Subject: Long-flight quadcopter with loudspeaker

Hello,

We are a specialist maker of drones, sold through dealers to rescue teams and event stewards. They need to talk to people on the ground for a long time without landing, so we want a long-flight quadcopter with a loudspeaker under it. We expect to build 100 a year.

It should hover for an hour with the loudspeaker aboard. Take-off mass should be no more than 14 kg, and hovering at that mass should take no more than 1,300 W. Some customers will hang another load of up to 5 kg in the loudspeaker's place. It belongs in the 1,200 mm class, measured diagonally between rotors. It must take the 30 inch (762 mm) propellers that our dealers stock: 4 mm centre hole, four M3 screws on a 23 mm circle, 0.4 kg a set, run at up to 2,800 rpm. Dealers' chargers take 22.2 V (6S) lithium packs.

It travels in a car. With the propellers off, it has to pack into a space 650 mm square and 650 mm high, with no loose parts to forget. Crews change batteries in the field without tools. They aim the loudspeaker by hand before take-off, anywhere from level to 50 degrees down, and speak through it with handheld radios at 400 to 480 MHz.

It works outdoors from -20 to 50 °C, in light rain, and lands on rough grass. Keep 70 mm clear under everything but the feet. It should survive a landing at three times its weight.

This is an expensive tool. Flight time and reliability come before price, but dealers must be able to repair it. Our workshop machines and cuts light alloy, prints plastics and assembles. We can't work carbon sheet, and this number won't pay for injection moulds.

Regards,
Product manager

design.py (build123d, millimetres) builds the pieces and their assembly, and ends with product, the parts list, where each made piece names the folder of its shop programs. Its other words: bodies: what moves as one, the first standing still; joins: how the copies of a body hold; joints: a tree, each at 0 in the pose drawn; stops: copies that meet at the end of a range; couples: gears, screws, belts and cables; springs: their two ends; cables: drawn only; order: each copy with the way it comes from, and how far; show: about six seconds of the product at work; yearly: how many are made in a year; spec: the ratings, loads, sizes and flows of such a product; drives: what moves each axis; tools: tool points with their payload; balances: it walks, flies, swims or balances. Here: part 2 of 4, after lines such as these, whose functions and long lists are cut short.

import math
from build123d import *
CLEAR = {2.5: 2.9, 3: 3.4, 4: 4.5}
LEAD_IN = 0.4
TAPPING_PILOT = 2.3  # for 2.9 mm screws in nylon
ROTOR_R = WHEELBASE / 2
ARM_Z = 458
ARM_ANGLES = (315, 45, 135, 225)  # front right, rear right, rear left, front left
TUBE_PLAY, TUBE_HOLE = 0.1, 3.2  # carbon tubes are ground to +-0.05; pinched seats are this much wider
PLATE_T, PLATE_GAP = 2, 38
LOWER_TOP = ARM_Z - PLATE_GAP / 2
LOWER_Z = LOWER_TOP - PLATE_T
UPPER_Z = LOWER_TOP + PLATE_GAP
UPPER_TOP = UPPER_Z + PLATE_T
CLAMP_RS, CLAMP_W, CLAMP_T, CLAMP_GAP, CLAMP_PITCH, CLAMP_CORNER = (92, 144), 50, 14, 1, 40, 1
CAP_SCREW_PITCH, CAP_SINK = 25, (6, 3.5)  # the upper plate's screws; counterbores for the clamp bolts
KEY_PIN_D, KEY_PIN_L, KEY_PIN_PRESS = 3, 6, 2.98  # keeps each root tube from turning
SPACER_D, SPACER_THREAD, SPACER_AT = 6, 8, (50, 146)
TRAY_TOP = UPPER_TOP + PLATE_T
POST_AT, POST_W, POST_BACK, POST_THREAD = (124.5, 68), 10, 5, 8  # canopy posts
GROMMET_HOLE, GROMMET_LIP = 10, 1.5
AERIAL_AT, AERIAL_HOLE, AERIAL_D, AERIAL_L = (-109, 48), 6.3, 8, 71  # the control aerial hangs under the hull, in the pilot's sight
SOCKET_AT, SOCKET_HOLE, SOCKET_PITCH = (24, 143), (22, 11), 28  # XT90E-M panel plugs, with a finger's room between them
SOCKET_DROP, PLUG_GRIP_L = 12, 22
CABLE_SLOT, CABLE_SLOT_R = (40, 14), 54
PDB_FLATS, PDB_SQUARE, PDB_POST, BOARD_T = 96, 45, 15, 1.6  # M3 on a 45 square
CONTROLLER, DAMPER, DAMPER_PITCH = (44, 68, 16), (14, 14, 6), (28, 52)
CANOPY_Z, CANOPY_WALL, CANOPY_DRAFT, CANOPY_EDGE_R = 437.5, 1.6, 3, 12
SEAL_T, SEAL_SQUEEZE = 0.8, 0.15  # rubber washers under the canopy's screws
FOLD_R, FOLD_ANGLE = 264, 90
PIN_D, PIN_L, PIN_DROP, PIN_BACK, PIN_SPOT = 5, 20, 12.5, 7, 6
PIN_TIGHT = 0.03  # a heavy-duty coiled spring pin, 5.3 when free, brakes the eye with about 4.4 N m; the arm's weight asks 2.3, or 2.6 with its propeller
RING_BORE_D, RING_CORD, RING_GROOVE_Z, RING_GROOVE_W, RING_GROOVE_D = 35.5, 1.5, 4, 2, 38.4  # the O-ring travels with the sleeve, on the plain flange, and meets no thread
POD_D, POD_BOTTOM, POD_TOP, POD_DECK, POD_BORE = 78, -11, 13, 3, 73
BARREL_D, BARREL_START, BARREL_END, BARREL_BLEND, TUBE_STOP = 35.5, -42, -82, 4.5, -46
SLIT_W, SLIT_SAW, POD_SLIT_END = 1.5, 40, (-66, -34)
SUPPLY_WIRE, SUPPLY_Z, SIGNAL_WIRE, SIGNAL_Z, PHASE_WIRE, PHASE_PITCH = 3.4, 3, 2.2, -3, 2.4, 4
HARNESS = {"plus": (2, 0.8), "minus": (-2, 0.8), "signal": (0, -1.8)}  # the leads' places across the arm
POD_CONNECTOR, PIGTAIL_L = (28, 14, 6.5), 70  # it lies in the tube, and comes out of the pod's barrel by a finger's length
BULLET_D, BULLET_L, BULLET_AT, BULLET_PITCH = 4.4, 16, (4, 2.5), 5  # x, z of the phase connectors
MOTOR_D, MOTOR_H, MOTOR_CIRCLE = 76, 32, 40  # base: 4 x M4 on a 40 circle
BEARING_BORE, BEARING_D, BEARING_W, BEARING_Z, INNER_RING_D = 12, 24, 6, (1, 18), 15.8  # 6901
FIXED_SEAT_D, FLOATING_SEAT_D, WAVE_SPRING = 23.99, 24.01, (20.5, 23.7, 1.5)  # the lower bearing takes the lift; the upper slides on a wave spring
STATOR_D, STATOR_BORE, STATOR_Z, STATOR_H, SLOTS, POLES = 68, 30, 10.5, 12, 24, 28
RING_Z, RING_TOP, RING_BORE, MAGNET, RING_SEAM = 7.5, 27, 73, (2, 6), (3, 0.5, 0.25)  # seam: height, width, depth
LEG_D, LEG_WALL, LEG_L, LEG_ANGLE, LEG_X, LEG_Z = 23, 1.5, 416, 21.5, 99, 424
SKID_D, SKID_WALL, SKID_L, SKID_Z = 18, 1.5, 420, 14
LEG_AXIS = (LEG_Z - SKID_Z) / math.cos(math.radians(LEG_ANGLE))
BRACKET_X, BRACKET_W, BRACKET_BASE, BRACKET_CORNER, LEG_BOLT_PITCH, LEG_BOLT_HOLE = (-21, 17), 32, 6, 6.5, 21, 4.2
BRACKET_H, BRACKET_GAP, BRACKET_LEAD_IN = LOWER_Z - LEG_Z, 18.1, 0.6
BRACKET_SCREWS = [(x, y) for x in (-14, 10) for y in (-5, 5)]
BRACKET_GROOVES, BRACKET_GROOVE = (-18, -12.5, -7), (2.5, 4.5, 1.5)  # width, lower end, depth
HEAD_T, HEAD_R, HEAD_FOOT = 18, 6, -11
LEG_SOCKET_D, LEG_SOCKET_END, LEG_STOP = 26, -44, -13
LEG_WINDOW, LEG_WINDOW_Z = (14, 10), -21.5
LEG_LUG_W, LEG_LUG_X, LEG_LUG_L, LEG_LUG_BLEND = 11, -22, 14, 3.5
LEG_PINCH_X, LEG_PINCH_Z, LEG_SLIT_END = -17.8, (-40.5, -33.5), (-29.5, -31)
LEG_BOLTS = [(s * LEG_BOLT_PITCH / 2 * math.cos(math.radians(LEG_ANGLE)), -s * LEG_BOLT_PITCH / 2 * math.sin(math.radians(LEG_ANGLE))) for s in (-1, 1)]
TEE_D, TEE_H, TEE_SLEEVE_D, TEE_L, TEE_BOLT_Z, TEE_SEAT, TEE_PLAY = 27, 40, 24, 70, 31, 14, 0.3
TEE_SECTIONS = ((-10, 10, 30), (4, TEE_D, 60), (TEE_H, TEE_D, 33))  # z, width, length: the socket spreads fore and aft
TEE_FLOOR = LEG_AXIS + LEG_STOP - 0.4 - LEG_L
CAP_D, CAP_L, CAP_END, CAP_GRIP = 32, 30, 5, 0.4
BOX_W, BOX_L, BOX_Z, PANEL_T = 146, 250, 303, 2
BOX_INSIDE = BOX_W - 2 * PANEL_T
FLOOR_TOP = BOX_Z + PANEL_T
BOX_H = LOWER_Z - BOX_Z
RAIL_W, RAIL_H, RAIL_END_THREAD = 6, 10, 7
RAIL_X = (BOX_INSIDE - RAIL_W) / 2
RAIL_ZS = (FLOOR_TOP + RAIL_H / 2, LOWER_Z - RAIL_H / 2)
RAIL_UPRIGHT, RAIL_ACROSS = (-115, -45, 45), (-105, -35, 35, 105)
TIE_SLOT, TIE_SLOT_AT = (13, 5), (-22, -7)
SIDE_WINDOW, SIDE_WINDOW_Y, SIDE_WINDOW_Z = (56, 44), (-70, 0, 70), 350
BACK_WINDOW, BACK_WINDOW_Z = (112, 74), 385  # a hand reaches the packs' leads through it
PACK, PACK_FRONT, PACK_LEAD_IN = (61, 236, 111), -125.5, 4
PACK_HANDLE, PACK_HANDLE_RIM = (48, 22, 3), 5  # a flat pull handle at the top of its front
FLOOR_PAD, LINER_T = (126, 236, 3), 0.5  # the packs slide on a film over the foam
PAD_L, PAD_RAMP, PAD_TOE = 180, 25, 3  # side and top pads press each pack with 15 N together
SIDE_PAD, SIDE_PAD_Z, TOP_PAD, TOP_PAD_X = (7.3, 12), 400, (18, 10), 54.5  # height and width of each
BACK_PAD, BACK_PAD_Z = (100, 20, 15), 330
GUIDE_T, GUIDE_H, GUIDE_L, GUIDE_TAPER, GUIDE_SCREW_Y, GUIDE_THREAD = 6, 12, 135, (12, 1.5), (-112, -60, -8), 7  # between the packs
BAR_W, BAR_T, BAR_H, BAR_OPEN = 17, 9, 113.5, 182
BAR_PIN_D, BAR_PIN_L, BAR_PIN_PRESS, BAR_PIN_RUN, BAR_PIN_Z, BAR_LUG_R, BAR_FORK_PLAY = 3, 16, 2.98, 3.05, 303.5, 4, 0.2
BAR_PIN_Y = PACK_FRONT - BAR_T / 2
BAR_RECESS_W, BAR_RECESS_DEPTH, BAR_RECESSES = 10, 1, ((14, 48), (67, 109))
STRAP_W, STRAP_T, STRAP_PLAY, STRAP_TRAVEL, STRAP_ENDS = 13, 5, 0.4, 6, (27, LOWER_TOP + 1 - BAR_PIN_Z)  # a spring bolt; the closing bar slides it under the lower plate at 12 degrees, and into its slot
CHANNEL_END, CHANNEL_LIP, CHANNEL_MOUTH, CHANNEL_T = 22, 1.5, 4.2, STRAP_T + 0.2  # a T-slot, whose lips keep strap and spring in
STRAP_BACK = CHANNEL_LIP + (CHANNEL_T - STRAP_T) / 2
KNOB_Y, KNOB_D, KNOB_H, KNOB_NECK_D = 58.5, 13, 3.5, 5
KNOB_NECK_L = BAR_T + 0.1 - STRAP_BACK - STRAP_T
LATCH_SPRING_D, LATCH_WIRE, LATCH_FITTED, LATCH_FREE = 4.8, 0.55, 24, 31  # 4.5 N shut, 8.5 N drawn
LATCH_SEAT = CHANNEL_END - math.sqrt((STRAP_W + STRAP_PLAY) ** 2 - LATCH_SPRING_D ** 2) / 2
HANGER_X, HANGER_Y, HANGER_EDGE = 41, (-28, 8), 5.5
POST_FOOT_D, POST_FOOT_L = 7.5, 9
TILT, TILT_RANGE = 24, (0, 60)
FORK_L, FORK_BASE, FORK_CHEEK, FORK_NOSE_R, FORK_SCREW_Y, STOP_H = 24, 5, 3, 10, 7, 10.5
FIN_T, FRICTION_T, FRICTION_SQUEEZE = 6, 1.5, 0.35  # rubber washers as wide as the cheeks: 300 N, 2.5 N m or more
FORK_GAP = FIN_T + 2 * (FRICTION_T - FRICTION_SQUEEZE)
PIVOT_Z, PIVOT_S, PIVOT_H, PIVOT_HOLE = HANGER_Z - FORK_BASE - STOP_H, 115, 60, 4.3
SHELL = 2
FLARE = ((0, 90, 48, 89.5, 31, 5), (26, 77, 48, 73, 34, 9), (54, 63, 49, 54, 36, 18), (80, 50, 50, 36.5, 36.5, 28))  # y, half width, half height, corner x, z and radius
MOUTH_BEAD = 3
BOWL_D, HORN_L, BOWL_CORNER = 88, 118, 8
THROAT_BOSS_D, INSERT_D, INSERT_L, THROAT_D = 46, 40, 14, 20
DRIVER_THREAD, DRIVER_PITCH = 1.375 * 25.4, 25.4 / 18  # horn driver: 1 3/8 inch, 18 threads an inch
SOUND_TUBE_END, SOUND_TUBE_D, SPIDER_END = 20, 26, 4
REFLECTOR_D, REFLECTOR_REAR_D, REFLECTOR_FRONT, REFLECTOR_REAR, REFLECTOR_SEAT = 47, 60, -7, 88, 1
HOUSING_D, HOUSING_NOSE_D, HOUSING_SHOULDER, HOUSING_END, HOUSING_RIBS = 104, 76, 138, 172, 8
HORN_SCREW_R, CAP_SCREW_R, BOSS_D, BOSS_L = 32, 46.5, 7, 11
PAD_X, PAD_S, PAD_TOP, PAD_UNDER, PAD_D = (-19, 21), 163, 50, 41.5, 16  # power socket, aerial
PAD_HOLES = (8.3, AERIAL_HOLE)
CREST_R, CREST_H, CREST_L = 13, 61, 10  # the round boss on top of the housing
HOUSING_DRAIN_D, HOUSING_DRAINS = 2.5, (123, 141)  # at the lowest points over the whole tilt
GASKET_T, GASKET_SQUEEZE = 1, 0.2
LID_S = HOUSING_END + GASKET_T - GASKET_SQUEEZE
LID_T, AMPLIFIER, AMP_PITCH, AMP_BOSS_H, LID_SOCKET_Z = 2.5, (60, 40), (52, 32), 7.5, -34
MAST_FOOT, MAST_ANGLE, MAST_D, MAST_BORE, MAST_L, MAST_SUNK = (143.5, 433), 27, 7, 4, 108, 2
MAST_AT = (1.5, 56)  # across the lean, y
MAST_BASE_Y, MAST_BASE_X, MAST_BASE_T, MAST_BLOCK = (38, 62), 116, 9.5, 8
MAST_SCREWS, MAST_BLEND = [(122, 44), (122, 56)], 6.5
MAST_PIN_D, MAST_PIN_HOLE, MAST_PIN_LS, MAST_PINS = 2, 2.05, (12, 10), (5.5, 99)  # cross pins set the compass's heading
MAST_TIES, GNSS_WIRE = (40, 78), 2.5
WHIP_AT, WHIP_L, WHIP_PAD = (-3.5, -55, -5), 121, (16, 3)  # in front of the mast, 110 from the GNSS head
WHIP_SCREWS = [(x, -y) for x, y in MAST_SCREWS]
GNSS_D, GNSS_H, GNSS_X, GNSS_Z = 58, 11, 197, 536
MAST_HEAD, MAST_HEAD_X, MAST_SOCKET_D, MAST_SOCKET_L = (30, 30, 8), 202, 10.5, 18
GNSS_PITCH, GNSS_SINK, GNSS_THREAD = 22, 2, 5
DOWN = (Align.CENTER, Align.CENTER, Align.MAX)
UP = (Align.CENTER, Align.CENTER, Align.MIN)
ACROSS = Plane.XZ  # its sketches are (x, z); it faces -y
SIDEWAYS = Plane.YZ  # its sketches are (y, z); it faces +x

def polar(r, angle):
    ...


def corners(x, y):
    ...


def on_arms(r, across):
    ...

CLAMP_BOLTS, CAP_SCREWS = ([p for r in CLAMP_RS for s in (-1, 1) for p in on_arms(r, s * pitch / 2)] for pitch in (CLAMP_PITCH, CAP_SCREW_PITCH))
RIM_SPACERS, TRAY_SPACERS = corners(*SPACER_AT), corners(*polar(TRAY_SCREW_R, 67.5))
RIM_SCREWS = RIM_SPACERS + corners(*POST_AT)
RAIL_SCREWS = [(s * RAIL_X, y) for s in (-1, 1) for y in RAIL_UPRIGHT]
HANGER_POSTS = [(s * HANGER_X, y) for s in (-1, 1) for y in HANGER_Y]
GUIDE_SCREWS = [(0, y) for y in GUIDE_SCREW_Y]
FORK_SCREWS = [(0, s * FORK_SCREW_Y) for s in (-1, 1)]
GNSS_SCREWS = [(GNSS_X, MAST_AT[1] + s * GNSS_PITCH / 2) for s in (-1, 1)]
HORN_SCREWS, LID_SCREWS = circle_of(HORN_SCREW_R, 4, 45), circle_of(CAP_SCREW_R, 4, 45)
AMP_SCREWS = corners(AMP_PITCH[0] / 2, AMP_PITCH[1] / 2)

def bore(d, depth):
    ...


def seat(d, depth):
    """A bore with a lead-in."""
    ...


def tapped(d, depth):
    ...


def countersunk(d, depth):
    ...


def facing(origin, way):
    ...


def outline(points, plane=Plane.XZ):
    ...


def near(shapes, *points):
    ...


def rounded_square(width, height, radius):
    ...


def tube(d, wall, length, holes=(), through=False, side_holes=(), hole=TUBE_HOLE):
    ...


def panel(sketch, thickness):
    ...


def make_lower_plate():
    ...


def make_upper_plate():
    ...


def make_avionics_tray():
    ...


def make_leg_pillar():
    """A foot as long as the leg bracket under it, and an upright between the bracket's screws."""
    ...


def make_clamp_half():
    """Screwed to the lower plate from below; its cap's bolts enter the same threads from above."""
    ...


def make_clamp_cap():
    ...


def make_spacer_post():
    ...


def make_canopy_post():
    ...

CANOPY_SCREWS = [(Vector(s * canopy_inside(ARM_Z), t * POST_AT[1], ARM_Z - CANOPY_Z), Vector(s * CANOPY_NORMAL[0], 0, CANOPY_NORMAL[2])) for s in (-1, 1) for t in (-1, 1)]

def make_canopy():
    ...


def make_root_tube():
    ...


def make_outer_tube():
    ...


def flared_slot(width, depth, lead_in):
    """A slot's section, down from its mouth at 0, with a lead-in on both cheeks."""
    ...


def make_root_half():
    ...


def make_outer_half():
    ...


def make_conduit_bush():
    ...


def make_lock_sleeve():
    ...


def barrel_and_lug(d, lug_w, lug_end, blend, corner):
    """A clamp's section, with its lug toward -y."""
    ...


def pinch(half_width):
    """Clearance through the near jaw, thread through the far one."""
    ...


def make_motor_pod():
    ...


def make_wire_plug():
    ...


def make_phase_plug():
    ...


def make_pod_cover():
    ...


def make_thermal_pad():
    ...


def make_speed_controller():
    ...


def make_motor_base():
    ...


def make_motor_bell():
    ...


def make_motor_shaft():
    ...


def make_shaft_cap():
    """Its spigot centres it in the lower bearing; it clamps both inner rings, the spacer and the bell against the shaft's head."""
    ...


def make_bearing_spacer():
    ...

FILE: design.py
def make_motor_stator():
    with BuildPart() as part:
        with BuildSketch(Plane.XY.offset(STATOR_Z)):
            Circle(STATOR_D / 2)
            Circle(STATOR_D / 2 - 1.2, mode=Mode.SUBTRACT)
            with PolarLocations(STATOR_D / 2, SLOTS, 180 / SLOTS):
                Rectangle(4, 2, mode=Mode.SUBTRACT)
            with PolarLocations(STATOR_D / 2 - 7.5, SLOTS):
                Rectangle(14, 2.6)
            Circle(21)
            Circle(STATOR_BORE / 2, mode=Mode.SUBTRACT)
        extrude(amount=STATOR_H)
        chamfer([e for e in part.edges().filter_by(GeomType.CIRCLE) if abs(e.radius - STATOR_BORE / 2) < 0.01], 0.4)
        with BuildSketch(Plane.XY.offset(STATOR_Z - 2.5)):  # the coils
            with PolarLocations(0, SLOTS):
                Polygon((22, -2.5), (32.3, -3.7), (32.3, 3.7), (22, 2.5), align=None)
        extrude(amount=STATOR_H + 5)
    return part.part


def make_magnet_ring():
    with BuildPart() as part:
        with BuildSketch(Plane.XY.offset(RING_Z)):
            Circle(MOTOR_D / 2)
            Circle(RING_BORE / 2, mode=Mode.SUBTRACT)
        extrude(amount=RING_TOP - RING_Z)
        chamfer([e for e in part.edges().filter_by(GeomType.CIRCLE) if e.radius > MOTOR_D / 2 - 0.01], 0.3)
        with BuildSketch(Plane.XY.offset(RING_Z + RING_SEAM[0])):
            Circle(MOTOR_D)
            Circle(MOTOR_D / 2 - RING_SEAM[2], mode=Mode.SUBTRACT)
        extrude(amount=RING_SEAM[1], mode=Mode.SUBTRACT)
        with Locations((0, 0, STATOR_Z)), PolarLocations((RING_BORE - MAGNET[0]) / 2, POLES):
            Box(*MAGNET, STATOR_H, align=UP)
    return part.part


# ---- Landing gear
def bracket_sketch():
    with BuildSketch() as sketch:
        with Locations((BRACKET_X[0], BRACKET_H)):
            Rectangle(BRACKET_X[1] - BRACKET_X[0], BRACKET_H + BRACKET_CORNER, align=(Align.MIN, Align.MAX))
        fillet(sketch.vertices().group_by(Axis.Y)[0], BRACKET_CORNER)
    return sketch.sketch


def make_leg_bracket():
    with BuildPart() as part:
        with BuildSketch(ACROSS):
            add(bracket_sketch())
            with GridLocations(LEG_BOLT_PITCH, 0, 2, 1):
                Circle(LEG_BOLT_HOLE / 2, mode=Mode.SUBTRACT)
        extrude(amount=BRACKET_W / 2, both=True)
        channel = flared_slot(BRACKET_GAP, BRACKET_CORNER + BRACKET_H - BRACKET_BASE, BRACKET_LEAD_IN)
        extrude(outline([(y, -z - BRACKET_CORNER) for y, z in channel], SIDEWAYS), BRACKET_W, both=True, mode=Mode.SUBTRACT)
        with BuildSketch(ACROSS.offset(BRACKET_W / 2), ACROSS.offset(-BRACKET_W / 2)):
            for x in BRACKET_GROOVES:
                SlotCenterPoint((x, BRACKET_H), (x, BRACKET_GROOVE[1] + BRACKET_GROOVE[0] / 2), BRACKET_GROOVE[0])
        extrude(amount=BRACKET_GROOVE[2], both=True, mode=Mode.SUBTRACT)
        with Locations(*[(x, y, BRACKET_H) for x, y in BRACKET_SCREWS]):
            bore(4, BRACKET_BASE)
    return part.part


def tangent_point(start, centre, radius, side):
    toward = math.degrees(math.atan2(start[1] - centre[1], start[0] - centre[0]))
    x, y = polar(radius, toward + side * math.degrees(math.acos(radius / math.dist(start, centre))))
    return centre[0] + x, centre[1] + y


def socket_head_sketch():
    """Round ends about both bolts, drawn down to the barrel."""
    (inner, outer), feet = LEG_BOLTS, [(s * LEG_SOCKET_D / 2, HEAD_FOOT) for s in (-1, 1)]
    rise = polar(HEAD_R, 90 - LEG_ANGLE)
    tops = [(x + rise[0], z + rise[1]) for x, z in LEG_BOLTS]
    flanks = tangent_point(feet[0], inner, HEAD_R, -1), tangent_point(feet[1], outer, HEAD_R, 1)
    with BuildSketch() as sketch:
        with BuildLine():
            Polyline(flanks[0], *feet, flanks[1])
            RadiusArc(flanks[1], tops[1], -HEAD_R)
            Line(tops[1], tops[0])
            RadiusArc(tops[0], flanks[0], -HEAD_R)
        make_face()
    return sketch.sketch


def make_leg_socket():
    with BuildPart() as part:
        with Locations((0, 0, HEAD_FOOT)):
            Cylinder(LEG_SOCKET_D / 2, HEAD_FOOT - LEG_SOCKET_END, align=DOWN)
        with BuildSketch(ACROSS):
            add(socket_head_sketch())
            with Locations(*LEG_BOLTS):
                Circle(LEG_BOLT_HOLE / 2, mode=Mode.SUBTRACT)
        extrude(amount=HEAD_T / 2, both=True)
        with BuildSketch(Plane.XY.offset(LEG_SOCKET_END)):
            add(barrel_and_lug(LEG_SOCKET_D, LEG_LUG_W, LEG_LUG_X, LEG_LUG_BLEND, 1), rotation=-90)
        extrude(amount=LEG_LUG_L, dir=(0, 0, 1))
        with Locations(facing((0, 0, LEG_SOCKET_END), (0, 0, -1))):
            seat(LEG_D + TUBE_PLAY, LEG_STOP - LEG_SOCKET_END)
        with BuildSketch(ACROSS):
            with Locations((0, LEG_WINDOW_Z)):
                SlotOverall(*LEG_WINDOW, rotation=90)
        extrude(amount=LEG_SOCKET_D, both=True, mode=Mode.SUBTRACT)
        with BuildSketch(ACROSS):
            SlotCenterPoint((LEG_SLIT_END[0], LEG_SOCKET_END), LEG_SLIT_END, SLIT_SAW)
        extrude(amount=SLIT_W / 2, both=True, mode=Mode.SUBTRACT)
        with Locations(*[facing((LEG_PINCH_X, -LEG_LUG_W / 2, z), (0, -1, 0)) for z in LEG_PINCH_Z]):
            pinch(LEG_LUG_W / 2)
    return part.part


def make_leg_tube():
    return tube(LEG_D, LEG_WALL, LEG_L, [TEE_BOLT_Z - TEE_FLOOR], through=True)


def make_skid_tube():
    return tube(SKID_D, SKID_WALL, SKID_L)


def make_skid_tee():
    with BuildPart() as part:
        for z, width, length in TEE_SECTIONS:
            with BuildSketch(Plane.XY.offset(z)):
                SlotOverall(length, width, rotation=90)
        loft(ruled=True)
        Cylinder(TEE_SLEEVE_D / 2, TEE_L, rotation=(90, 0, 0))
        with Locations(facing((0, 0, TEE_BOLT_Z), (1, 0, 0))):
            Cylinder(4, 2 * TEE_SEAT)
            Hole(CLEAR[3] / 2, TEE_D)
        with Locations((0, 0, TEE_H)):
            seat(LEG_D + TEE_PLAY, TEE_H - TEE_FLOOR)
        with Locations(*[facing((0, s * TEE_L / 2, 0), (0, s, 0)) for s in (-1, 1)]):
            seat(SKID_D + TEE_PLAY, TEE_L - 1)
    return part.part


def make_skid_cap():
    with BuildPart() as part:
        Cylinder(CAP_D / 2, CAP_L, align=UP)
        with Locations((0, -SKID_Z, 0)):
            Box(CAP_D, CAP_D, CAP_L, align=(Align.CENTER, Align.MAX, Align.MIN), mode=Mode.SUBTRACT)
        chamfer(part.faces().sort_by(Axis.Z)[0].edges(), 1.5)
        with Locations((0, 0, CAP_L)):
            seat(SKID_D - CAP_GRIP, CAP_L - CAP_END)
    return part.part


# ---- Battery box
def make_box_rail():
    with BuildPart() as part:
        Box(RAIL_W, BOX_L, RAIL_H)
        with Locations(*[(0, y) for y in RAIL_UPRIGHT]):
            Hole(3 / 2)
        with Locations(*[facing((0, y, 0), (1, 0, 0)) for y in RAIL_ACROSS]):
            Hole(3 / 2)
        with Locations(facing((0, BOX_L / 2, 0), (0, 1, 0))):
            tapped(3, RAIL_END_THREAD)
    return part.part


def box_side_sketch():
    with BuildSketch() as sketch:
        RectangleRounded(BOX_L, BOX_H, 2, align=(Align.CENTER, Align.MIN))
        with Locations(*[(y, z - BOX_Z) for y in RAIL_ACROSS for z in RAIL_ZS]):
            Circle(CLEAR[3] / 2, mode=Mode.SUBTRACT)
        with Locations(*[(y, SIDE_WINDOW_Z - BOX_Z) for y in SIDE_WINDOW_Y]):
            RectangleRounded(*SIDE_WINDOW, 10, mode=Mode.SUBTRACT)
    return sketch.sketch


def make_box_side():
    return panel(box_side_sketch(), PANEL_T)


def box_floor_sketch():
    with BuildSketch() as sketch:
        RectangleRounded(BOX_INSIDE, BOX_L, 3)
        with Locations(*RAIL_SCREWS, *HANGER_POSTS):
            Circle(CLEAR[3] / 2, mode=Mode.SUBTRACT)
        with Locations(TIE_SLOT_AT):
            SlotOverall(*TIE_SLOT, mode=Mode.SUBTRACT)
    return sketch.sketch


def make_box_floor():
    with BuildPart() as part:
        extrude(box_floor_sketch(), PANEL_T)
        with Locations(*[facing((x, y, 0), (0, 0, -1)) for x, y in GUIDE_SCREWS]):
            countersunk(2.5, PANEL_T)
    return part.part


def box_back_sketch():
    with BuildSketch() as sketch:
        RectangleRounded(BOX_W, BOX_H, 2, align=(Align.CENTER, Align.MIN))
        with Locations(*[(s * RAIL_X, z - BOX_Z) for s in (-1, 1) for z in RAIL_ZS]):
            Circle(CLEAR[3] / 2, mode=Mode.SUBTRACT)
        with Locations((0, BACK_WINDOW_Z - BOX_Z)):
            RectangleRounded(*BACK_WINDOW, 8, mode=Mode.SUBTRACT)
    return sketch.sketch


def make_box_back():
    return panel(box_back_sketch(), PANEL_T)


def liner_sketch():
    with BuildSketch() as sketch:
        with Locations((0, (FLOOR_PAD[1] - BOX_L) / 2 + 1)):
            RectangleRounded(*FLOOR_PAD[:2], 5)
        with Locations((0, BAR_PIN_Y + GUIDE_L + 1)):
            Rectangle(GUIDE_T + 1, BOX_L, align=(Align.CENTER, Align.MAX), mode=Mode.SUBTRACT)
    return sketch.sketch


def make_floor_liner():
    return panel(liner_sketch(), LINER_T)


def floor_pad_sketch():
    with BuildSketch() as sketch:
        add(liner_sketch())
        with Locations(*HANGER_POSTS):
            Circle(4.5, mode=Mode.SUBTRACT)
    return sketch.sketch


def make_floor_pad():
    return panel(floor_pad_sketch(), FLOOR_PAD[2])


def ramped_pad(height):
    """A strip's side view, with a ramp at each end."""
    end = [(PAD_L / 2, 0), (PAD_L / 2, PAD_TOE), (PAD_L / 2 - PAD_RAMP, height)]
    return outline(end + [(-x, y) for x, y in end[::-1]], Plane.XY)


def make_side_pad():
    return panel(ramped_pad(SIDE_PAD[0]), SIDE_PAD[1])


def make_top_pad():
    return panel(ramped_pad(TOP_PAD[0]), TOP_PAD[1])


def make_back_pad():
    return panel(rounded_square(*BACK_PAD[:2], 5), BACK_PAD[2])


GUIDE_NOSE, GUIDE_SOLE = -BOX_L / 2 - BAR_PIN_Y, FLOOR_TOP - BAR_PIN_Z
GUIDE_HOLES = [(y - BAR_PIN_Y, GUIDE_SOLE, GUIDE_T / 2) for y in GUIDE_SCREW_Y]


def guide_sketch():
    """Its own x runs back from the bar's pin, and y up. The lug's underside stops the open bar."""
    r, top = BAR_LUG_R, GUIDE_SOLE + GUIDE_H
    with BuildSketch() as sketch:
        with BuildLine():
            Polyline((0, -r), (GUIDE_NOSE, -r), (GUIDE_NOSE, GUIDE_SOLE), (GUIDE_L, GUIDE_SOLE), (GUIDE_L, top), (GUIDE_NOSE, top), (GUIDE_NOSE, r), (0, r))
            ThreePointArc((0, r), (-r, 0), (0, -r))
        make_face()
    return sketch.sketch


def make_pack_guide():
    length, depth = GUIDE_TAPER
    with BuildPart() as part:
        extrude(guide_sketch(), GUIDE_T, dir=(0, 0, 1))
        for face, inward in ((0, depth), (GUIDE_T, -depth)):
            extrude(outline([(GUIDE_NOSE, face), (GUIDE_NOSE + length, face), (GUIDE_NOSE, face + inward)], ACROSS.offset(-BAR_LUG_R)), GUIDE_H, dir=(0, 1, 0), mode=Mode.SUBTRACT)
        Hole(BAR_PIN_RUN / 2)
        with Locations(*[facing(at, (0, -1, 0)) for at in GUIDE_HOLES]):
            tapped(2.5, GUIDE_THREAD)
    return part.part


def bar_sketch():
    with BuildSketch() as sketch:
        with Locations((0, BAR_T / 2)):
            Circle(BAR_T / 2)
            Rectangle(BAR_H, BAR_T, align=(Align.MIN, Align.CENTER))
    return sketch.sketch


def bar_recesses():
    with BuildSketch() as sketch:
        for low, high in BAR_RECESSES:
            with Locations((0, (low + high) / 2)):
                RectangleRounded(BAR_RECESS_W, high - low, 3.5)
    return sketch.sketch


def knob_slot():
    with BuildSketch() as sketch:
        with Locations((0, KNOB_Y - STRAP_TRAVEL / 2)):
            SlotOverall(KNOB_NECK_D + STRAP_TRAVEL, KNOB_NECK_D + 0.2, rotation=90)
    return sketch.sketch


def make_retaining_bar():
    with BuildPart() as part:
        with BuildSketch(SIDEWAYS):
            add(bar_sketch())
            with Locations((0, BAR_T / 2)):
                Circle(BAR_PIN_PRESS / 2, mode=Mode.SUBTRACT)
        extrude(amount=BAR_W / 2, both=True)
        with Locations((0, BAR_LUG_R + BAR_FORK_PLAY)):
            Box(GUIDE_T + BAR_FORK_PLAY, 2 * BAR_T, BAR_T, align=(Align.CENTER, Align.MAX, Align.MIN), mode=Mode.SUBTRACT)
        with BuildSketch(Plane.XY.offset(BAR_T)):
            add(bar_recesses())
        extrude(amount=-BAR_RECESS_DEPTH, mode=Mode.SUBTRACT)
        for z, width, depth in ((0, CHANNEL_MOUTH, CHANNEL_LIP), (CHANNEL_LIP, STRAP_W + STRAP_PLAY, CHANNEL_T)):
            with BuildSketch(Plane.XY.offset(z)):
                SlotCenterPoint((0, BAR_H), (0, CHANNEL_END), width)
            extrude(amount=depth, mode=Mode.SUBTRACT)
        extrude(knob_slot(), BAR_T, dir=(0, 0, 1), mode=Mode.SUBTRACT)
    return part.part


def strap_sketch():
    with BuildSketch() as sketch:
        with Locations((0, STRAP_ENDS[0])):
            RectangleRounded(STRAP_W, STRAP_ENDS[1] - STRAP_ENDS[0], 1, align=(Align.CENTER, Align.MIN))
        with Locations((0, LATCH_SEAT + LATCH_FITTED)):
            Rectangle(LATCH_SPRING_D + STRAP_PLAY, LATCH_FITTED, align=(Align.CENTER, Align.MAX), mode=Mode.SUBTRACT)
    return sketch.sketch


def make_retaining_strap():
    with BuildPart() as part:
        extrude(strap_sketch(), STRAP_T)
        with Locations((0, KNOB_Y)):
            Hole(3 / 2)
    return part.part


KNOB_PROFILE = [(KNOB_NECK_D / 2, 0), (KNOB_NECK_D / 2, KNOB_NECK_L), (KNOB_D / 2, KNOB_NECK_L), (KNOB_D / 2, KNOB_NECK_L + KNOB_H - 0.5), (KNOB_D / 2 - 0.5, KNOB_NECK_L + KNOB_H)]
KNOB_HOLE = 3.2


def make_latch_knob():
    return make_turned([(KNOB_HOLE / 2, 0), *KNOB_PROFILE, (KNOB_HOLE / 2, KNOB_NECK_L + KNOB_H)])


def make_latch_spring():
    return make_ring(LATCH_SPRING_D - 2 * LATCH_WIRE, LATCH_SPRING_D, LATCH_FITTED)


# ---- Hanger
HANGER_POST = [(SPACER_D / 2 - 0.3, PLATE_GAP), (SPACER_D / 2, PLATE_GAP - 0.3), (SPACER_D / 2, POST_FOOT_L + 0.8), (POST_FOOT_D / 2, POST_FOOT_L), (POST_FOOT_D / 2, 0.3), (POST_FOOT_D / 2 - 0.3, 0)]


def make_hanger_post():
    with BuildPart() as part:
        revolve(outline([(0, PLATE_GAP), *HANGER_POST, (0, 0)]), Axis.Z)
        with Locations(facing((0, 0, PLATE_GAP), (0, 0, 1)), facing((0, 0, 0), (0, 0, -1))):
            tapped(3, SPACER_THREAD)
    return part.part


def hanger_plate_sketch():
    with BuildSketch() as sketch:
        with Locations((0, sum(HANGER_Y) / 2)):
            RectangleRounded(2 * (HANGER_X + HANGER_EDGE), HANGER_Y[1] - HANGER_Y[0] + 2 * HANGER_EDGE, HANGER_EDGE)
        with Locations(*HANGER_POSTS, *FORK_SCREWS):
            Circle(CLEAR[3] / 2, mode=Mode.SUBTRACT)
    return sketch.sketch


def make_hanger_plate():
    return panel(hanger_plate_sketch(), PLATE_T)


def cheek_sketch(top):
    shoulder = (FORK_L / 2, STOP_H - 1)
    toe = tangent_point(shoulder, (0, 0), FORK_NOSE_R, -1)
    with BuildSketch() as sketch:
        with BuildLine():
            ThreePointArc((-toe[0], toe[1]), (0, -FORK_NOSE_R), toe)
            Polyline(toe, shoulder, (FORK_L / 2, top), (-FORK_L / 2, top), (-shoulder[0], shoulder[1]), (-toe[0], toe[1]))
        make_face()
    return sketch.sketch


def make_tilt_fork():
    """A base and one cheek. The other cheek is loose, so the bolt squeezes the washers and nothing else."""
    half = FORK_GAP / 2 + FORK_CHEEK
    with BuildPart() as part:
        with BuildSketch(SIDEWAYS):
            add(cheek_sketch(STOP_H + FORK_BASE))
            Circle(PIVOT_HOLE / 2, mode=Mode.SUBTRACT)
        extrude(amount=half, both=True)
        with Locations((FORK_GAP / 2, 0, STOP_H)):
            Box(2 * half, 2 * FORK_L, 2 * FORK_L, align=(Align.MAX, Align.CENTER, Align.MAX), mode=Mode.SUBTRACT)
        with Locations(*[(x, y, STOP_H + FORK_BASE) for x, y in FORK_SCREWS]):
            bore(3, FORK_BASE)
    return part.part


def pressure_cheek_sketch():
    """Its top edge lies under the fork's base, which keeps it from turning."""
    with BuildSketch() as sketch:
        add(cheek_sketch(STOP_H - 0.1))
        Circle(PIVOT_HOLE / 2, mode=Mode.SUBTRACT)
    return sketch.sketch


def make_pressure_cheek():
    return panel(pressure_cheek_sketch(), FORK_CHEEK)


# ---- Loudspeaker: ABS mouldings in large numbers, printed nylon at this one
def flare_section(y, half_w, half_h, corner_x, corner_z, radius, inset=0):
    side = inset * (1.3 if half_w > 60 else 1.1)  # the sides slope more than top and bottom
    w, h, x, z = half_w - side, half_h - inset, corner_x - side * corner_x / half_w, corner_z - inset * corner_z / half_h
    with BuildSketch(ACROSS.offset(-y)) as sketch:
        with BuildLine():
            for s in (1, -1):
                ThreePointArc((s * x, -s * z), (s * w, 0), (s * x, s * z))
                ThreePointArc((s * x, s * z), (0, s * h), (-s * x, s * z))
        make_face()
        fillet(sketch.vertices(), radius - inset)
    return sketch.sketch


def fin_points():
    """The rib on top of the horn. Its two ears meet the fork's base at the ends of the tilt."""
    normal, along = polar(STOP_H, 90 - TILT_RANGE[1]), polar(1, -TILT_RANGE[1])
    rear_ear = [(normal[0] + t * along[0], normal[1] + t * along[1]) for t in (9, 5)]
    about_pivot = [(10, -9), *rear_ear, (7, 6), (1, 9), (-5, STOP_H), (-11, STOP_H), (-22, -2)]
    return [(PIVOT_S + u, PIVOT_H + v) for u, v in about_pivot] + [(38, 46.5), (FLARE[-1][0], 46.5), (FLARE[-1][0], BOWL_D / 2 - 1), (HORN_L - BOWL_CORNER, BOWL_D / 2 - 1), (HORN_L - 2, BOWL_D / 2 - 4)]


def make_horn():
    step, throat = FLARE[-1][0], HORN_L - INSERT_L
    with BuildPart() as part:
        loft([flare_section(*row) for row in FLARE])
        extrude(flare_section(*FLARE[0], -0.6), MOUTH_BEAD, dir=(0, -1, 0))
        extrude(flare_section(*FLARE[-1]), SHELL, dir=(0, 1, 0))
        with BuildSketch():
            with Locations((0, step)):
                Rectangle(BOWL_D / 2, HORN_L - step, align=Align.MIN)
            fillet(near(vertices(), (BOWL_D / 2, HORN_L)), BOWL_CORNER)
        revolve(axis=Axis.Y)
        with BuildSketch(SIDEWAYS):
            Polygon(*fin_points(), align=None)
            with Locations((PIVOT_S, PIVOT_H)):
                Circle(FORK_NOSE_R)
        extrude(amount=FIN_T / 2, both=True)
        loft([flare_section(*row, SHELL) for row in FLARE], mode=Mode.SUBTRACT)
        extrude(flare_section(*FLARE[0], SHELL), MOUTH_BEAD, dir=(0, -1, 0), mode=Mode.SUBTRACT)
        with BuildSketch():
            with Locations((0, step)):
                Rectangle(BOWL_D / 2 - SHELL, HORN_L - SHELL - step, align=Align.MIN)
            fillet(near(vertices(), (BOWL_D / 2, HORN_L)), BOWL_CORNER - SHELL)
        revolve(axis=Axis.Y, mode=Mode.SUBTRACT)
        revolve(outline([(0, HORN_L), (0, SOUND_TUBE_END), (SOUND_TUBE_D / 2 + SHELL, SOUND_TUBE_END), (THROAT_D / 2 + SHELL, throat - 10),
                         (THROAT_BOSS_D / 2, throat - SHELL), (THROAT_BOSS_D / 2, HORN_L)], Plane.XY), Axis.Y)
        revolve(outline([(0, HORN_L), (0, SOUND_TUBE_END), (SOUND_TUBE_D / 2, SOUND_TUBE_END), (THROAT_D / 2, throat - 10), (THROAT_D / 2, throat),
                         (INSERT_D / 2 + 0.15, throat), (INSERT_D / 2 + 0.15, HORN_L - LEAD_IN), (INSERT_D / 2 + 0.15 + LEAD_IN, HORN_L)], Plane.XY), Axis.Y, mode=Mode.SUBTRACT)
        for angle in (30, 150, 270):  # three vanes carry the reflector
            extrude(outline([(2, SPIDER_END), (REFLECTOR_D / 2 - SHELL, SPIDER_END + 6), (REFLECTOR_D / 2 - SHELL, SOUND_TUBE_END + 8), (SOUND_TUBE_D / 2 + 0.8, SOUND_TUBE_END + 8),
                             (SOUND_TUBE_D / 2 + 0.8, SOUND_TUBE_END + 1), (2, SPIDER_END + BOSS_L - 2)], Plane.XY.rotated((0, angle, 0))), SHELL / 2, both=True)
        with Locations(facing((0, SPIDER_END, 0), (0, -1, 0))):
            Cylinder(BOSS_D / 2, BOSS_L, align=DOWN)
            bore(TAPPING_PILOT, BOSS_L - 2)
        with Locations(*[facing((x, HORN_L, z), (0, 1, 0)) for x, z in HORN_SCREWS]):
            bore(3.3, SHELL + 1)
        with Locations(facing((0, PIVOT_S, PIVOT_H), (1, 0, 0))):
            Hole(PIVOT_HOLE / 2, FIN_T)
    return part.part


def make_reflector():
    r, rear, front = REFLECTOR_D / 2, REFLECTOR_REAR_D / 2, REFLECTOR_FRONT
    with BuildPart() as part:
        revolve(outline([(1.65, REFLECTOR_SEAT), (3.2, REFLECTOR_SEAT), (3.2, REFLECTOR_SEAT - 2), (r - 3, front), (r - 1, front), (r, front + 1), (rear, REFLECTOR_REAR),
                         (rear - SHELL, REFLECTOR_REAR), (r - SHELL + 0.2, front + 4), (r - SHELL - 2, front + 2.4), (6, REFLECTOR_SEAT), (4.5, SPIDER_END), (1.65, SPIDER_END)], Plane.XY), Axis.Y)
    return part.part


def make_throat_insert():
    with BuildPart() as part:
        Cylinder(INSERT_D / 2, INSERT_L, align=DOWN)
        chamfer(part.edges().filter_by(GeomType.CIRCLE), 0.5)
        bore(DRIVER_THREAD, INSERT_L)
    return part.part

def make_driver_housing():
    r, nose = HOUSING_D / 2, HOUSING_NOSE_D / 2
    with BuildPart() as part:
        revolve(outline([(24, HORN_L), (nose, HORN_L), (r, HOUSING_SHOULDER), (r, HOUSING_END), (r - SHELL, HOUSING_END), (r - SHELL, HOUSING_SHOULDER + 0.7),
                         (nose - 1, HORN_L + SHELL), (24, HORN_L + SHELL)], Plane.XY), Axis.Y)
        for k in range(HOUSING_RIBS):
            rib = [(nose + 1, HORN_L + 2.5), (nose + 3, HORN_L + 2.5), (r + 1.5, HOUSING_SHOULDER), (r + 1.5, HOUSING_END), (r - 1, HOUSING_END), (r - 1, HOUSING_SHOULDER)]
            extrude(outline(rib, Plane.XY.rotated((0, (k + 0.5) * 360 / HOUSING_RIBS, 0))), 1.2, both=True)
        with Locations(*[facing((x, HORN_L, z), (0, -1, 0)) for x, z in HORN_SCREWS], *[facing((x, HOUSING_END, z), (0, 1, 0)) for x, z in LID_SCREWS]):
            Cylinder(BOSS_D / 2 + 0.5, BOSS_L, align=DOWN)
            bore(TAPPING_PILOT, BOSS_L - 2)
        for x, d in zip(PAD_X, PAD_HOLES):
            with Locations((x, PAD_S, PAD_TOP)):
                Cylinder(PAD_D / 2, PAD_TOP - PAD_UNDER, align=DOWN)
                Cylinder(PAD_D / 2 - 2, 5, align=UP, mode=Mode.SUBTRACT)
                bore(d, PAD_TOP - PAD_UNDER)
        with BuildSketch(ACROSS.offset(-HOUSING_END)):
            with Locations((0, CREST_H - CREST_R)):
                Circle(CREST_R)
            Circle(r - 1, mode=Mode.SUBTRACT)
        extrude(amount=CREST_L, dir=(0, -1, 0))
        with Locations(*[facing((0, s, -r - 1), (0, 0, -1)) for s in HOUSING_DRAINS]):
            bore(HOUSING_DRAIN_D, r - nose + 4)
    return part.part


def gasket_sketch():
    with BuildSketch() as sketch:
        Circle(HOUSING_D / 2)
        Circle(HOUSING_D / 2 - SHELL - 1, mode=Mode.SUBTRACT)
        with Locations(*LID_SCREWS):
            Circle(BOSS_D / 2 + 1)
            Circle(3.3 / 2, mode=Mode.SUBTRACT)
    return sketch.sketch


def make_lid_gasket():
    return panel(gasket_sketch(), GASKET_T)


def make_housing_lid():
    with BuildPart() as part:
        revolve(outline([(0, 0), (HOUSING_D / 2, 0), (HOUSING_D / 2, LID_T - 1), (HOUSING_D / 2 - 1, LID_T), (0, LID_T)], Plane.XY), Axis.Y)
        with Locations(*[facing((x, -AMP_BOSS_H, z), (0, -1, 0)) for x, z in AMP_SCREWS]):
            Cylinder(BOSS_D / 2, AMP_BOSS_H, align=DOWN)
            bore(TAPPING_PILOT, AMP_BOSS_H + 1)
        with Locations(*[facing((x, LID_T, z), (0, 1, 0)) for x, z in LID_SCREWS]):
            bore(3.3, LID_T)
        with Locations(facing((0, LID_T, LID_SOCKET_Z), (0, 1, 0))):
            bore(PAD_HOLES[0], LID_T)
    return part.part


# ---- Mast and aerial bracket: they are drawn in the aircraft's frame
MAST_LEAN = Pos(MAST_FOOT[0], 0, MAST_FOOT[1]) * Rot(0, MAST_ANGLE, 0)


def mast_base_sketch():
    bottom = LOWER_Z - MAST_BASE_T
    drop = MAST_BLOCK / math.cos(math.radians(MAST_ANGLE))
    lean = math.tan(math.radians(MAST_ANGLE))
    crook = (MAST_FOOT[0] - drop + (LOWER_Z - MAST_FOOT[1]) * lean, LOWER_Z)
    heel = (MAST_FOOT[0] + drop + (bottom - MAST_FOOT[1]) * lean, bottom)
    top = [(p.X, p.Z) for p in [(MAST_LEAN * Pos(s * MAST_BLOCK, 0, MAST_BLOCK)).position for s in (1, -1)]]
    with BuildSketch() as sketch:
        Polygon((MAST_BASE_X, LOWER_Z), (MAST_BASE_X, bottom), heel, *top, crook, align=None)
        fillet(near(sketch.vertices(), crook), MAST_BLEND)
        fillet(near(sketch.vertices(), heel, (MAST_BASE_X, bottom)), 3)
    return sketch.sketch


def make_mast_base():
    with BuildPart() as part:
        with BuildSketch(ACROSS.offset(-MAST_BASE_Y[0])):
            add(mast_base_sketch())
        extrude(amount=MAST_BASE_Y[1] - MAST_BASE_Y[0], dir=(0, 1, 0))
        with Locations(*[(x, y, LOWER_Z) for x, y in MAST_SCREWS]):
            bore(3, MAST_BASE_T)
        with Locations(MAST_LEAN * Pos(*MAST_AT, MAST_BLOCK)):
            bore(MAST_D + 0.1, MAST_BLOCK + MAST_SUNK)
        with Locations(MAST_LEAN * facing((MAST_AT[0], MAST_BASE_Y[1], MAST_PINS[0] - MAST_SUNK), (0, 1, 0))):
            bore(MAST_PIN_HOLE, MAST_PIN_LS[0])
    return part.part


def make_mast_tube():
    return tube(MAST_D, (MAST_D - MAST_BORE) / 2, MAST_L, MAST_PINS, through=True, hole=MAST_PIN_HOLE)


def make_mast_head():
    top = MAST_LEAN * Pos(*MAST_AT, MAST_L - MAST_SUNK)
    with BuildPart() as part:
        with BuildSketch(Plane.XY.offset(GNSS_Z)):
            with Locations((MAST_HEAD_X, MAST_AT[1])):
                RectangleRounded(*MAST_HEAD[:2], 4)
        extrude(amount=-MAST_HEAD[2])
        with Locations(top * Pos(0, 0, 6)):
            Cylinder(MAST_SOCKET_D / 2, MAST_SOCKET_L + 6, align=DOWN)
        with Locations(top * facing((0, 0, -MAST_SOCKET_L), (0, 0, -1))):
            seat(MAST_D + 0.3, MAST_SOCKET_L)
        with Locations(top * facing((0, 0, MAST_PINS[1] - MAST_L), (0, 1, 0))):
            Hole(MAST_PIN_D / 2 + 0.1, MAST_SOCKET_D)
        with Locations(*[facing((x, y, GNSS_Z - MAST_HEAD[2]), (0, 0, -1)) for x, y in GNSS_SCREWS]):
            bore(CLEAR[3], MAST_HEAD[2])
            bore(6.2, GNSS_SINK)
    return part.part


def make_aerial_bracket():
    """An insulating foot, and a leaning pad for the aerial's bulkhead connector."""
    (across, _, seat_z), (width, thickness), bottom = WHIP_AT, WHIP_PAD, LOWER_Z - MAST_BASE_T
    pad = [(MAST_LEAN * Pos(across + s * width / 2, 0, seat_z - t * thickness)).position for s, t in ((-1, 1), (1, 1), (1, 0), (-1, 0))]
    heel = (pad[0].X - (pad[0].Z - bottom) * math.tan(math.radians(MAST_ANGLE)), bottom)
    with BuildPart() as part:
        extrude(outline([(MAST_BASE_X, LOWER_Z), (MAST_BASE_X, bottom), heel, *[(p.X, p.Z) for p in pad], (pad[-1].X, LOWER_Z)], ACROSS.offset(MAST_BASE_Y[0])),
                MAST_BASE_Y[1] - MAST_BASE_Y[0], dir=(0, -1, 0))
        with Locations(*[(x, y, LOWER_Z) for x, y in WHIP_SCREWS]):
            bore(TAPPING_PILOT, MAST_BASE_T)
        with Locations(MAST_LEAN * Pos(*WHIP_AT)):
            bore(AERIAL_HOLE, thickness)
    return part.part


# ---- Bought parts
def make_cap_screw(d, length):
    head = {2.5: 4.5, 3: 5.5, 4: 7}[d]
    with BuildPart() as part:
        revolve(outline([(0, -length), (0.38 * d, -length), (d / 2, 0.12 * d - length), (d / 2, 0), (head / 2, 0), (head / 2, 0.9 * d), (head / 2 - 0.1 * d, d), (0, d)]), Axis.Z)
        with BuildSketch(Plane.XY.offset(d)):
            RegularPolygon(0.4 * d, 6, major_radius=False)
        extrude(amount=-0.55 * d, mode=Mode.SUBTRACT)
    return part.part


def make_button_screw(d, length):
    head, high = {2.5: (4.7, 1.4), 3: (5.7, 1.65), 4: (7.6, 2.2)}[d]
    with BuildPart() as part:
        revolve(outline([(0, -length), (0.38 * d, -length), (d / 2, 0.12 * d - length), (d / 2, 0), (head / 2, 0), (head / 2, 0.15 * high), (0.45 * head, 0.4 * high), (0.4 * d, high), (0, high)]), Axis.Z)
        with BuildSketch(Plane.XY.offset(high)):
            RegularPolygon(0.32 * d, 6, major_radius=False)
        extrude(amount=-0.6 * high, mode=Mode.SUBTRACT)
    return part.part


def make_countersunk_screw(d, length):
    head = 2.24 * d
    with BuildPart() as part:
        revolve(outline([(0, -length), (0.4 * d, -length), (d / 2, 0.1 * d - length), (d / 2, (d - head) / 2), (head / 2, 0), (0, 0)]), Axis.Z)
        with BuildSketch():
            RegularPolygon(0.31 * d, 6, major_radius=False)
        extrude(amount=-0.44 * d, mode=Mode.SUBTRACT)
    return part.part


def make_tapping_screw(length):
    with BuildPart() as part:
        revolve(outline([(0, -length), (0.3, -length), (1.45, 2.3 - length), (1.45, 0), (2.75, 0), (2.75, 1.4), (1.8, 2.4), (0, 2.4)]), Axis.Z)
    return part.part


def make_nut(d, flats, height, collar=0):
    with BuildPart() as part:
        with BuildSketch():
            RegularPolygon(flats / 2, 6, major_radius=False)
        extrude(amount=height)
        if collar:
            Cylinder(0.45 * flats, height + collar, align=UP)
        Hole(d / 2)
    return part.part


def make_ring(inside, outside, height, edge=0):
    with BuildPart() as part:
        Cylinder(outside / 2, height, align=UP)
        Hole(inside / 2)
        if edge:
            chamfer([e for e in part.edges().filter_by(GeomType.CIRCLE) if e.radius > outside / 2 - 0.01], edge)
    return part.part


def make_dowel(d, length):
    with BuildPart() as part:
        Cylinder(d / 2, length, align=UP)
        chamfer(part.edges().filter_by(GeomType.CIRCLE), d / 10)
    return part.part


def make_o_ring():
    with BuildPart() as part:
        Torus((RING_BORE_D + RING_CORD) / 2, RING_CORD / 2)
    return part.part


def make_block(size, radius):
    with BuildPart() as part:
        Box(*size, align=UP)
        fillet(part.edges().filter_by(Axis.Z), radius)
    return part.part


def make_battery_pack():
    with BuildPart() as part:
        Box(*PACK, align=(Align.CENTER, Align.MIN, Align.MIN))
        chamfer(part.faces().sort_by(Axis.Y)[-1].edges(), PACK_LEAD_IN)
        with BuildSketch(ACROSS):
            RectangleRounded(PACK[0], PACK[2], 2, align=(Align.CENTER, Align.MIN))
        extrude(amount=-PACK[1], mode=Mode.INTERSECT)
        with BuildSketch(Plane.XY.offset(PACK[2] - 1)):
            RectangleRounded(PACK_HANDLE[0], 2 * PACK_HANDLE[1], 8)
            RectangleRounded(PACK_HANDLE[0] - 2 * PACK_HANDLE_RIM, 2 * (PACK_HANDLE[1] - PACK_HANDLE_RIM), 3, mode=Mode.SUBTRACT)
        extrude(amount=-PACK_HANDLE[2])
    return part.part


def make_pod_connector():
    with BuildPart() as part:
        with BuildSketch():
            RectangleRounded(*POD_CONNECTOR[1:], 1.5)
            for lead, at in HARNESS.items():
                with Locations(at):
                    Circle((SIGNAL_WIRE if lead == "signal" else SUPPLY_WIRE) / 2, mode=Mode.SUBTRACT)
        extrude(amount=POD_CONNECTOR[0])
    return part.part


def make_cable_tie():
    with BuildPart() as part:
        with BuildSketch():
            with Locations((0, GNSS_WIRE / 2)):
                SlotOverall(MAST_D + GNSS_WIRE + 1.8, MAST_D + 1.8, rotation=90)
                with Locations((-MAST_D / 2 - 1.5, 0)):
                    Rectangle(2.6, 3.5)
                SlotOverall(MAST_D + GNSS_WIRE, MAST_D, rotation=90, mode=Mode.SUBTRACT)
        extrude(amount=2.5)
    return part.part


def make_turned(points):
    with BuildPart() as part:
        revolve(outline(points), Axis.Z)
    return part.part


def make_grommet():
    r, lip = GROMMET_HOLE / 2, GROMMET_LIP
    return make_turned([(r - lip, -lip), (r + lip, -lip), (r + lip, 0), (r, 0), (r, PLATE_T), (r + lip, PLATE_T), (r + lip, PLATE_T + lip), (r - lip, PLATE_T + lip)])


def make_slot_grommet():
    with BuildPart() as part:
        for z, height, grown, mode in ((-GROMMET_LIP, GROMMET_LIP, 1, Mode.ADD), (0, PLATE_T, 0, Mode.ADD), (PLATE_T, GROMMET_LIP, 1, Mode.ADD),
                                       (-GROMMET_LIP, PLATE_T + 2 * GROMMET_LIP, -1, Mode.SUBTRACT)):
            with BuildSketch(Plane.XY.offset(z)):
                SlotOverall(*[v + 2 * grown * GROMMET_LIP for v in CABLE_SLOT], rotation=90)
            extrude(amount=height, mode=mode)
    return part.part


def make_arming_button():
    return make_turned([(0, -16), (3, -16), (3, -9), (4, -9), (4, 0), (5.5, 0), (5.5, 2.5), (3, 3), (3, 7), (0, 7)])


def make_battery_socket():
    with BuildPart() as part:
        extrude(rounded_square(SOCKET_PITCH + 6, 13, 3), 4)
        extrude(rounded_square(SOCKET_HOLE[0] - 0.4, SOCKET_HOLE[1] - 0.4, 2), -SOCKET_DROP)
        with BuildSketch(Plane.XY.offset(-SOCKET_DROP)):
            RectangleRounded(19, 8, 1)
        extrude(amount=9, mode=Mode.SUBTRACT)
        with GridLocations(11, 0, 2, 1):
            Cylinder(2.5, 8, align=UP)
        with GridLocations(SOCKET_PITCH, 0, 2, 1):
            Hole(2.5 / 2)
    return part.part


def make_battery_plug():
    with BuildPart() as part:
        extrude(rounded_square(19.04, 8.04, 1), 9)
        extrude(rounded_square(22, 11, 2), -PLUG_GRIP_L)
    return part.part


def make_whip_aerial():
    with BuildPart() as part:
        revolve(outline([(0, -9), (3, -9), (3, 0), (4, 0), (4, 9), (1.7, 14), (1.7, WHIP_L), (0, WHIP_L)]), Axis.Z)
        with Locations((0, 0, WHIP_L)):
            Sphere(3.3)
    return part.part


def make_control_aerial():
    r = AERIAL_D / 2
    return make_turned([(0, -9), (3, -9), (3, 0), (r + 0.5, 0), (r + 0.5, 12), (r, 13), (r, AERIAL_L - 1.5), (r - 1.5, AERIAL_L), (0, AERIAL_L)])


def make_gnss_head():
    r = GNSS_D / 2
    with BuildPart() as part:
        revolve(outline([(0, 0), (r - 3, 0), (r, 2), (r, GNSS_H - 5), (r - 4, GNSS_H - 2), (r - 14, GNSS_H), (0, GNSS_H)]), Axis.Z)
        with Locations(*[facing((0, s * GNSS_PITCH / 2, 0), (0, 0, -1)) for s in (-1, 1)]):
            tapped(3, GNSS_THREAD)
    return part.part


def make_horn_driver():
    r = DRIVER_THREAD / 2
    return make_turned([(THROAT_D / 2, -12), (r, -12), (r, 0), (22, 0), (22, 13), (35, 13), (35, 24), (29, 24), (29, 37), (0, 37), (0, 10), (THROAT_D / 2, 10)])


def make_amplifier():
    with BuildPart() as part:
        extrude(rounded_square(*AMPLIFIER, 2), BOARD_T)
        Box(42, 26, 8, align=UP)
        with Locations(*AMP_SCREWS):
            Hole(1.6)
    return part.part


def make_speaker_socket():
    return make_turned([(0, -13), (4, -13), (4, 0), (5, 0), (5, 2), (2.75, 2), (2.75, -7), (0, -7)])


def make_speaker_plug():
    with BuildPart() as part:
        Cylinder(2.75, 8, align=DOWN)
        Cylinder(4.5, 9, align=UP)
        with Locations(facing((0, 0, 5), (1, 0, 0))):
            Cylinder(3.2, 10, align=DOWN)
    return part.part


def make_stub_aerial():
    return make_turned([(0, -12.5), (3, -12.5), (3, 0), (4.5, 0), (4.5, 6), (3.5, 7), (3.5, 25), (2, 27), (0, 27)])


def make_cable_clip():
    with BuildPart() as part:
        Box(20, 12, 1.6, align=DOWN)
        Box(8, 6, 7.5, align=DOWN)
        with Locations(facing((0, 0, -4), (0, 1, 0))):
            Hole(2, 6)
        with Locations((0, 0, -4)):
            Box(2.2, 6, 4, align=DOWN, mode=Mode.SUBTRACT)
    return part.part


# ---- Places
FLIP = Rot(180, 0, 0)
ALONG_ARM = Location(Plane((0, 0, 0), x_dir=(0, 1, 0), z_dir=(1, 0, 0)))
ARMS = [Rot(0, 0, angle) * Pos(0, 0, ARM_Z) for angle in ARM_ANGLES]
JOINTS = [arm * Pos(FOLD_R, 0, 0) * ALONG_ARM for arm in ARMS]
PODS = [arm * Pos(ROTOR_R, 0, 0) for arm in ARMS]
MOTORS = [pod * Pos(0, 0, POD_TOP) for pod in PODS]
SIDES = [Rot(0, 0, angle) for angle in (0, 180)]  # right, left
BRACKETS = [side * Pos(LEG_X, 0, LEG_Z) for side in SIDES]
LEGS = [bracket * Rot(0, -LEG_ANGLE, 0) for bracket in BRACKETS]
TEES = [leg * Pos(0, 0, -LEG_AXIS) for leg in LEGS]
LEG_BOLTS_X = [s * (LEG_X + t * LEG_BOLT_PITCH / 2) for s in (1, -1) for t in (-1, 1)]
HORN = Pos(0, 0, PIVOT_Z) * Rot(TILT, 0, 0) * Pos(0, -PIVOT_S, -PIVOT_H)
LID = HORN * Pos(0, LID_S, 0)
PADS = [HORN * Pos(x, PAD_S, PAD_TOP) for x in PAD_X]
BAR = Pos(0, PACK_FRONT, BAR_PIN_Z) * Rot(90, 0, 0)
KNOB = BAR * Pos(0, KNOB_Y, STRAP_BACK + STRAP_T)
WHIP, MAST = MAST_LEAN * Pos(*WHIP_AT), MAST_LEAN * Pos(*MAST_AT, -MAST_SUNK)
BACKWARD, FORWARD = Rot(-90, 0, 0), Rot(90, 0, 0)  # turn z to +y, to -y
CONTROL_SOCKET = LID * Pos(0, LID_T, LID_SOCKET_Z) * BACKWARD
CONTROLLER_Z = TRAY_TOP + DAMPER[2]
CONNECTOR_X = TUBE_STOP - PIGTAIL_L - POD_CONNECTOR[0]

if __name__ == "__main__":
    root_tube, outer_tube, root_half, outer_half, sleeve = make_root_tube(), make_outer_tube(), make_root_half(), make_outer_half(), make_lock_sleeve()
    clamp, spacer, canopy_post, rail, box_side, side_pad = make_clamp_half(), make_spacer_post(), make_canopy_post(), make_box_rail(), make_box_side(), make_side_pad()
    pod, cover, thermal_pad, controller = make_motor_pod(), make_pod_cover(), make_thermal_pad(), make_speed_controller()
    base, bell, shaft, stator, magnet_ring = make_motor_base(), make_motor_bell(), make_motor_shaft(), make_motor_stator(), make_magnet_ring()
    bracket, leg_socket, leg_tube, tee, skid, skid_cap = make_leg_bracket(), make_leg_socket(), make_leg_tube(), make_skid_tee(), make_skid_tube(), make_skid_cap()
    inner_ring, outer_ring = make_ring(BEARING_BORE, INNER_RING_D, BEARING_W), make_ring(INNER_RING_D + 0.1, BEARING_D, BEARING_W, 0.3)
    shaft_cap, wave_spring, clamp_cap, hanger_post, top_pad = make_shaft_cap(), make_ring(*WAVE_SPRING), make_clamp_cap(), make_hanger_post(), make_top_pad()
    conduit_bush, pod_connector, bullet, cable_tie = make_conduit_bush(), make_pod_connector(), make_ring(PHASE_WIRE, BULLET_D, BULLET_L), make_cable_tie()
    friction_washer, sealing_washer, board_post = make_ring(4.2, 2 * FORK_NOSE_R, FRICTION_T), make_ring(3.1, 7, SEAL_T), make_nut(3, 5.5, PDB_POST)
    pillar, wire_plug, phase_plug, slot_grommet = make_leg_pillar(), make_wire_plug(), make_phase_plug(), make_slot_grommet()
    key_pin, bearing_spacer, thin_nut = make_dowel(KEY_PIN_D, KEY_PIN_L), make_bearing_spacer(), make_nut(8, 13, 4)
    aerial_nut, panel_socket, angled_plug = make_nut(6, 10, 3), make_speaker_socket(), make_speaker_plug()
    pin, o_ring, grommet, pack = make_ring(0.5 * PIN_D, PIN_D + PIN_TIGHT, PIN_L, LEAD_IN), make_o_ring(), make_grommet(), make_battery_pack()
    battery_socket, battery_plug, damper = make_battery_socket(), make_battery_plug(), make_block(DAMPER, 2)
    m3_nut, m4_nut = make_nut(3, 5.5, 2.4, 1.6), make_nut(4, 7, 3.2, 1.8)
    m2_5x6_button, m3x5, m3x6, m3x8, m3x10, m4x8 = (make_button_screw(*size) for size in ((2.5, 6), (3, 5), (3, 6), (3, 8), (3, 10), (4, 8)))
    m2_5x6, m2_5x8, m3x10_cap, m3x12, m3x25, m3x35, m4x16, m4x40 = (make_cap_screw(*size) for size in ((2.5, 6), (2.5, 8), (3, 10), (3, 12), (3, 25), (3, 35), (4, 16), (4, 40)))
    tapping, m2_5x8_sunk, m4x12_sunk = make_tapping_screw(9.5), make_countersunk_screw(2.5, 8), make_countersunk_screw(4, 12)

    assembly = Compound(children=[
        Pos(0, 0, LOWER_Z) * make_lower_plate(),  # Lower plate-1
        Pos(0, 0, UPPER_Z) * make_upper_plate(),  # Upper plate-1
        Pos(0, 0, CANOPY_Z) * make_canopy(),  # Canopy-1
        *[arm * Pos(r, 0, -PLATE_GAP / 2) * ALONG_ARM * clamp for arm in ARMS for r in CLAMP_RS],  # Clamp half
        *[arm * Pos(r, 0, PLATE_GAP / 2) * FLIP * ALONG_ARM * clamp_cap for arm in ARMS for r in CLAMP_RS],  # Clamp cap
        *[Pos(x, y, LOWER_Z) * FLIP * m3x8 for x, y in CLAMP_BOLTS],  # Clamp screw
        *[arm * Pos(r, s * CLAMP_PITCH / 2, PLATE_GAP / 2 - CAP_SINK[1]) * m3x25 for arm in ARMS for r in CLAMP_RS for s in (-1, 1)],  # Clamp bolt
        *[Pos(x, y, UPPER_TOP) * m3x8 for x, y in CAP_SCREWS],  # Upper plate screw
        *[Pos(x, y, LOWER_TOP) * key_pin for x, y in on_arms(CLAMP_RS[0], 0)],  # Key pin
        *[Pos(x, y, LOWER_TOP) * spacer for x, y in RIM_SPACERS],  # Rim spacer
        *[Pos(x, y, LOWER_TOP) * spacer for x, y in TRAY_SPACERS],  # Tray spacer
        *[Pos(x, y, LOWER_Z) * FLIP * m3x8 for x, y in TRAY_SPACERS],  # Spacer screw
        Pos(0, 0, UPPER_TOP) * make_avionics_tray(),  # Avionics tray-1
        *[Pos(x, y, TRAY_TOP) * m3x10 for x, y in TRAY_SPACERS],  # Tray screw
        *[Rot(0, 0, 90 * k) * Pos(CABLE_SLOT_R, 0, UPPER_TOP) * slot_grommet for k in range(4)],  # Slot grommet
        *[Pos(x, y, LOWER_TOP) * Rot(0, 0, 180 * (x < 0)) * canopy_post for x, y in corners(*POST_AT)],  # Canopy post
        *[Pos(x, y, z) * turn * m3x8 for z, turn in ((LOWER_Z, FLIP), (UPPER_TOP, Rot())) for x, y in RIM_SCREWS],  # Rim screw
        *[Pos(0, 0, CANOPY_Z) * facing(at + way * CANOPY_WALL, way) * sealing_washer for at, way in CANOPY_SCREWS],  # Canopy washer
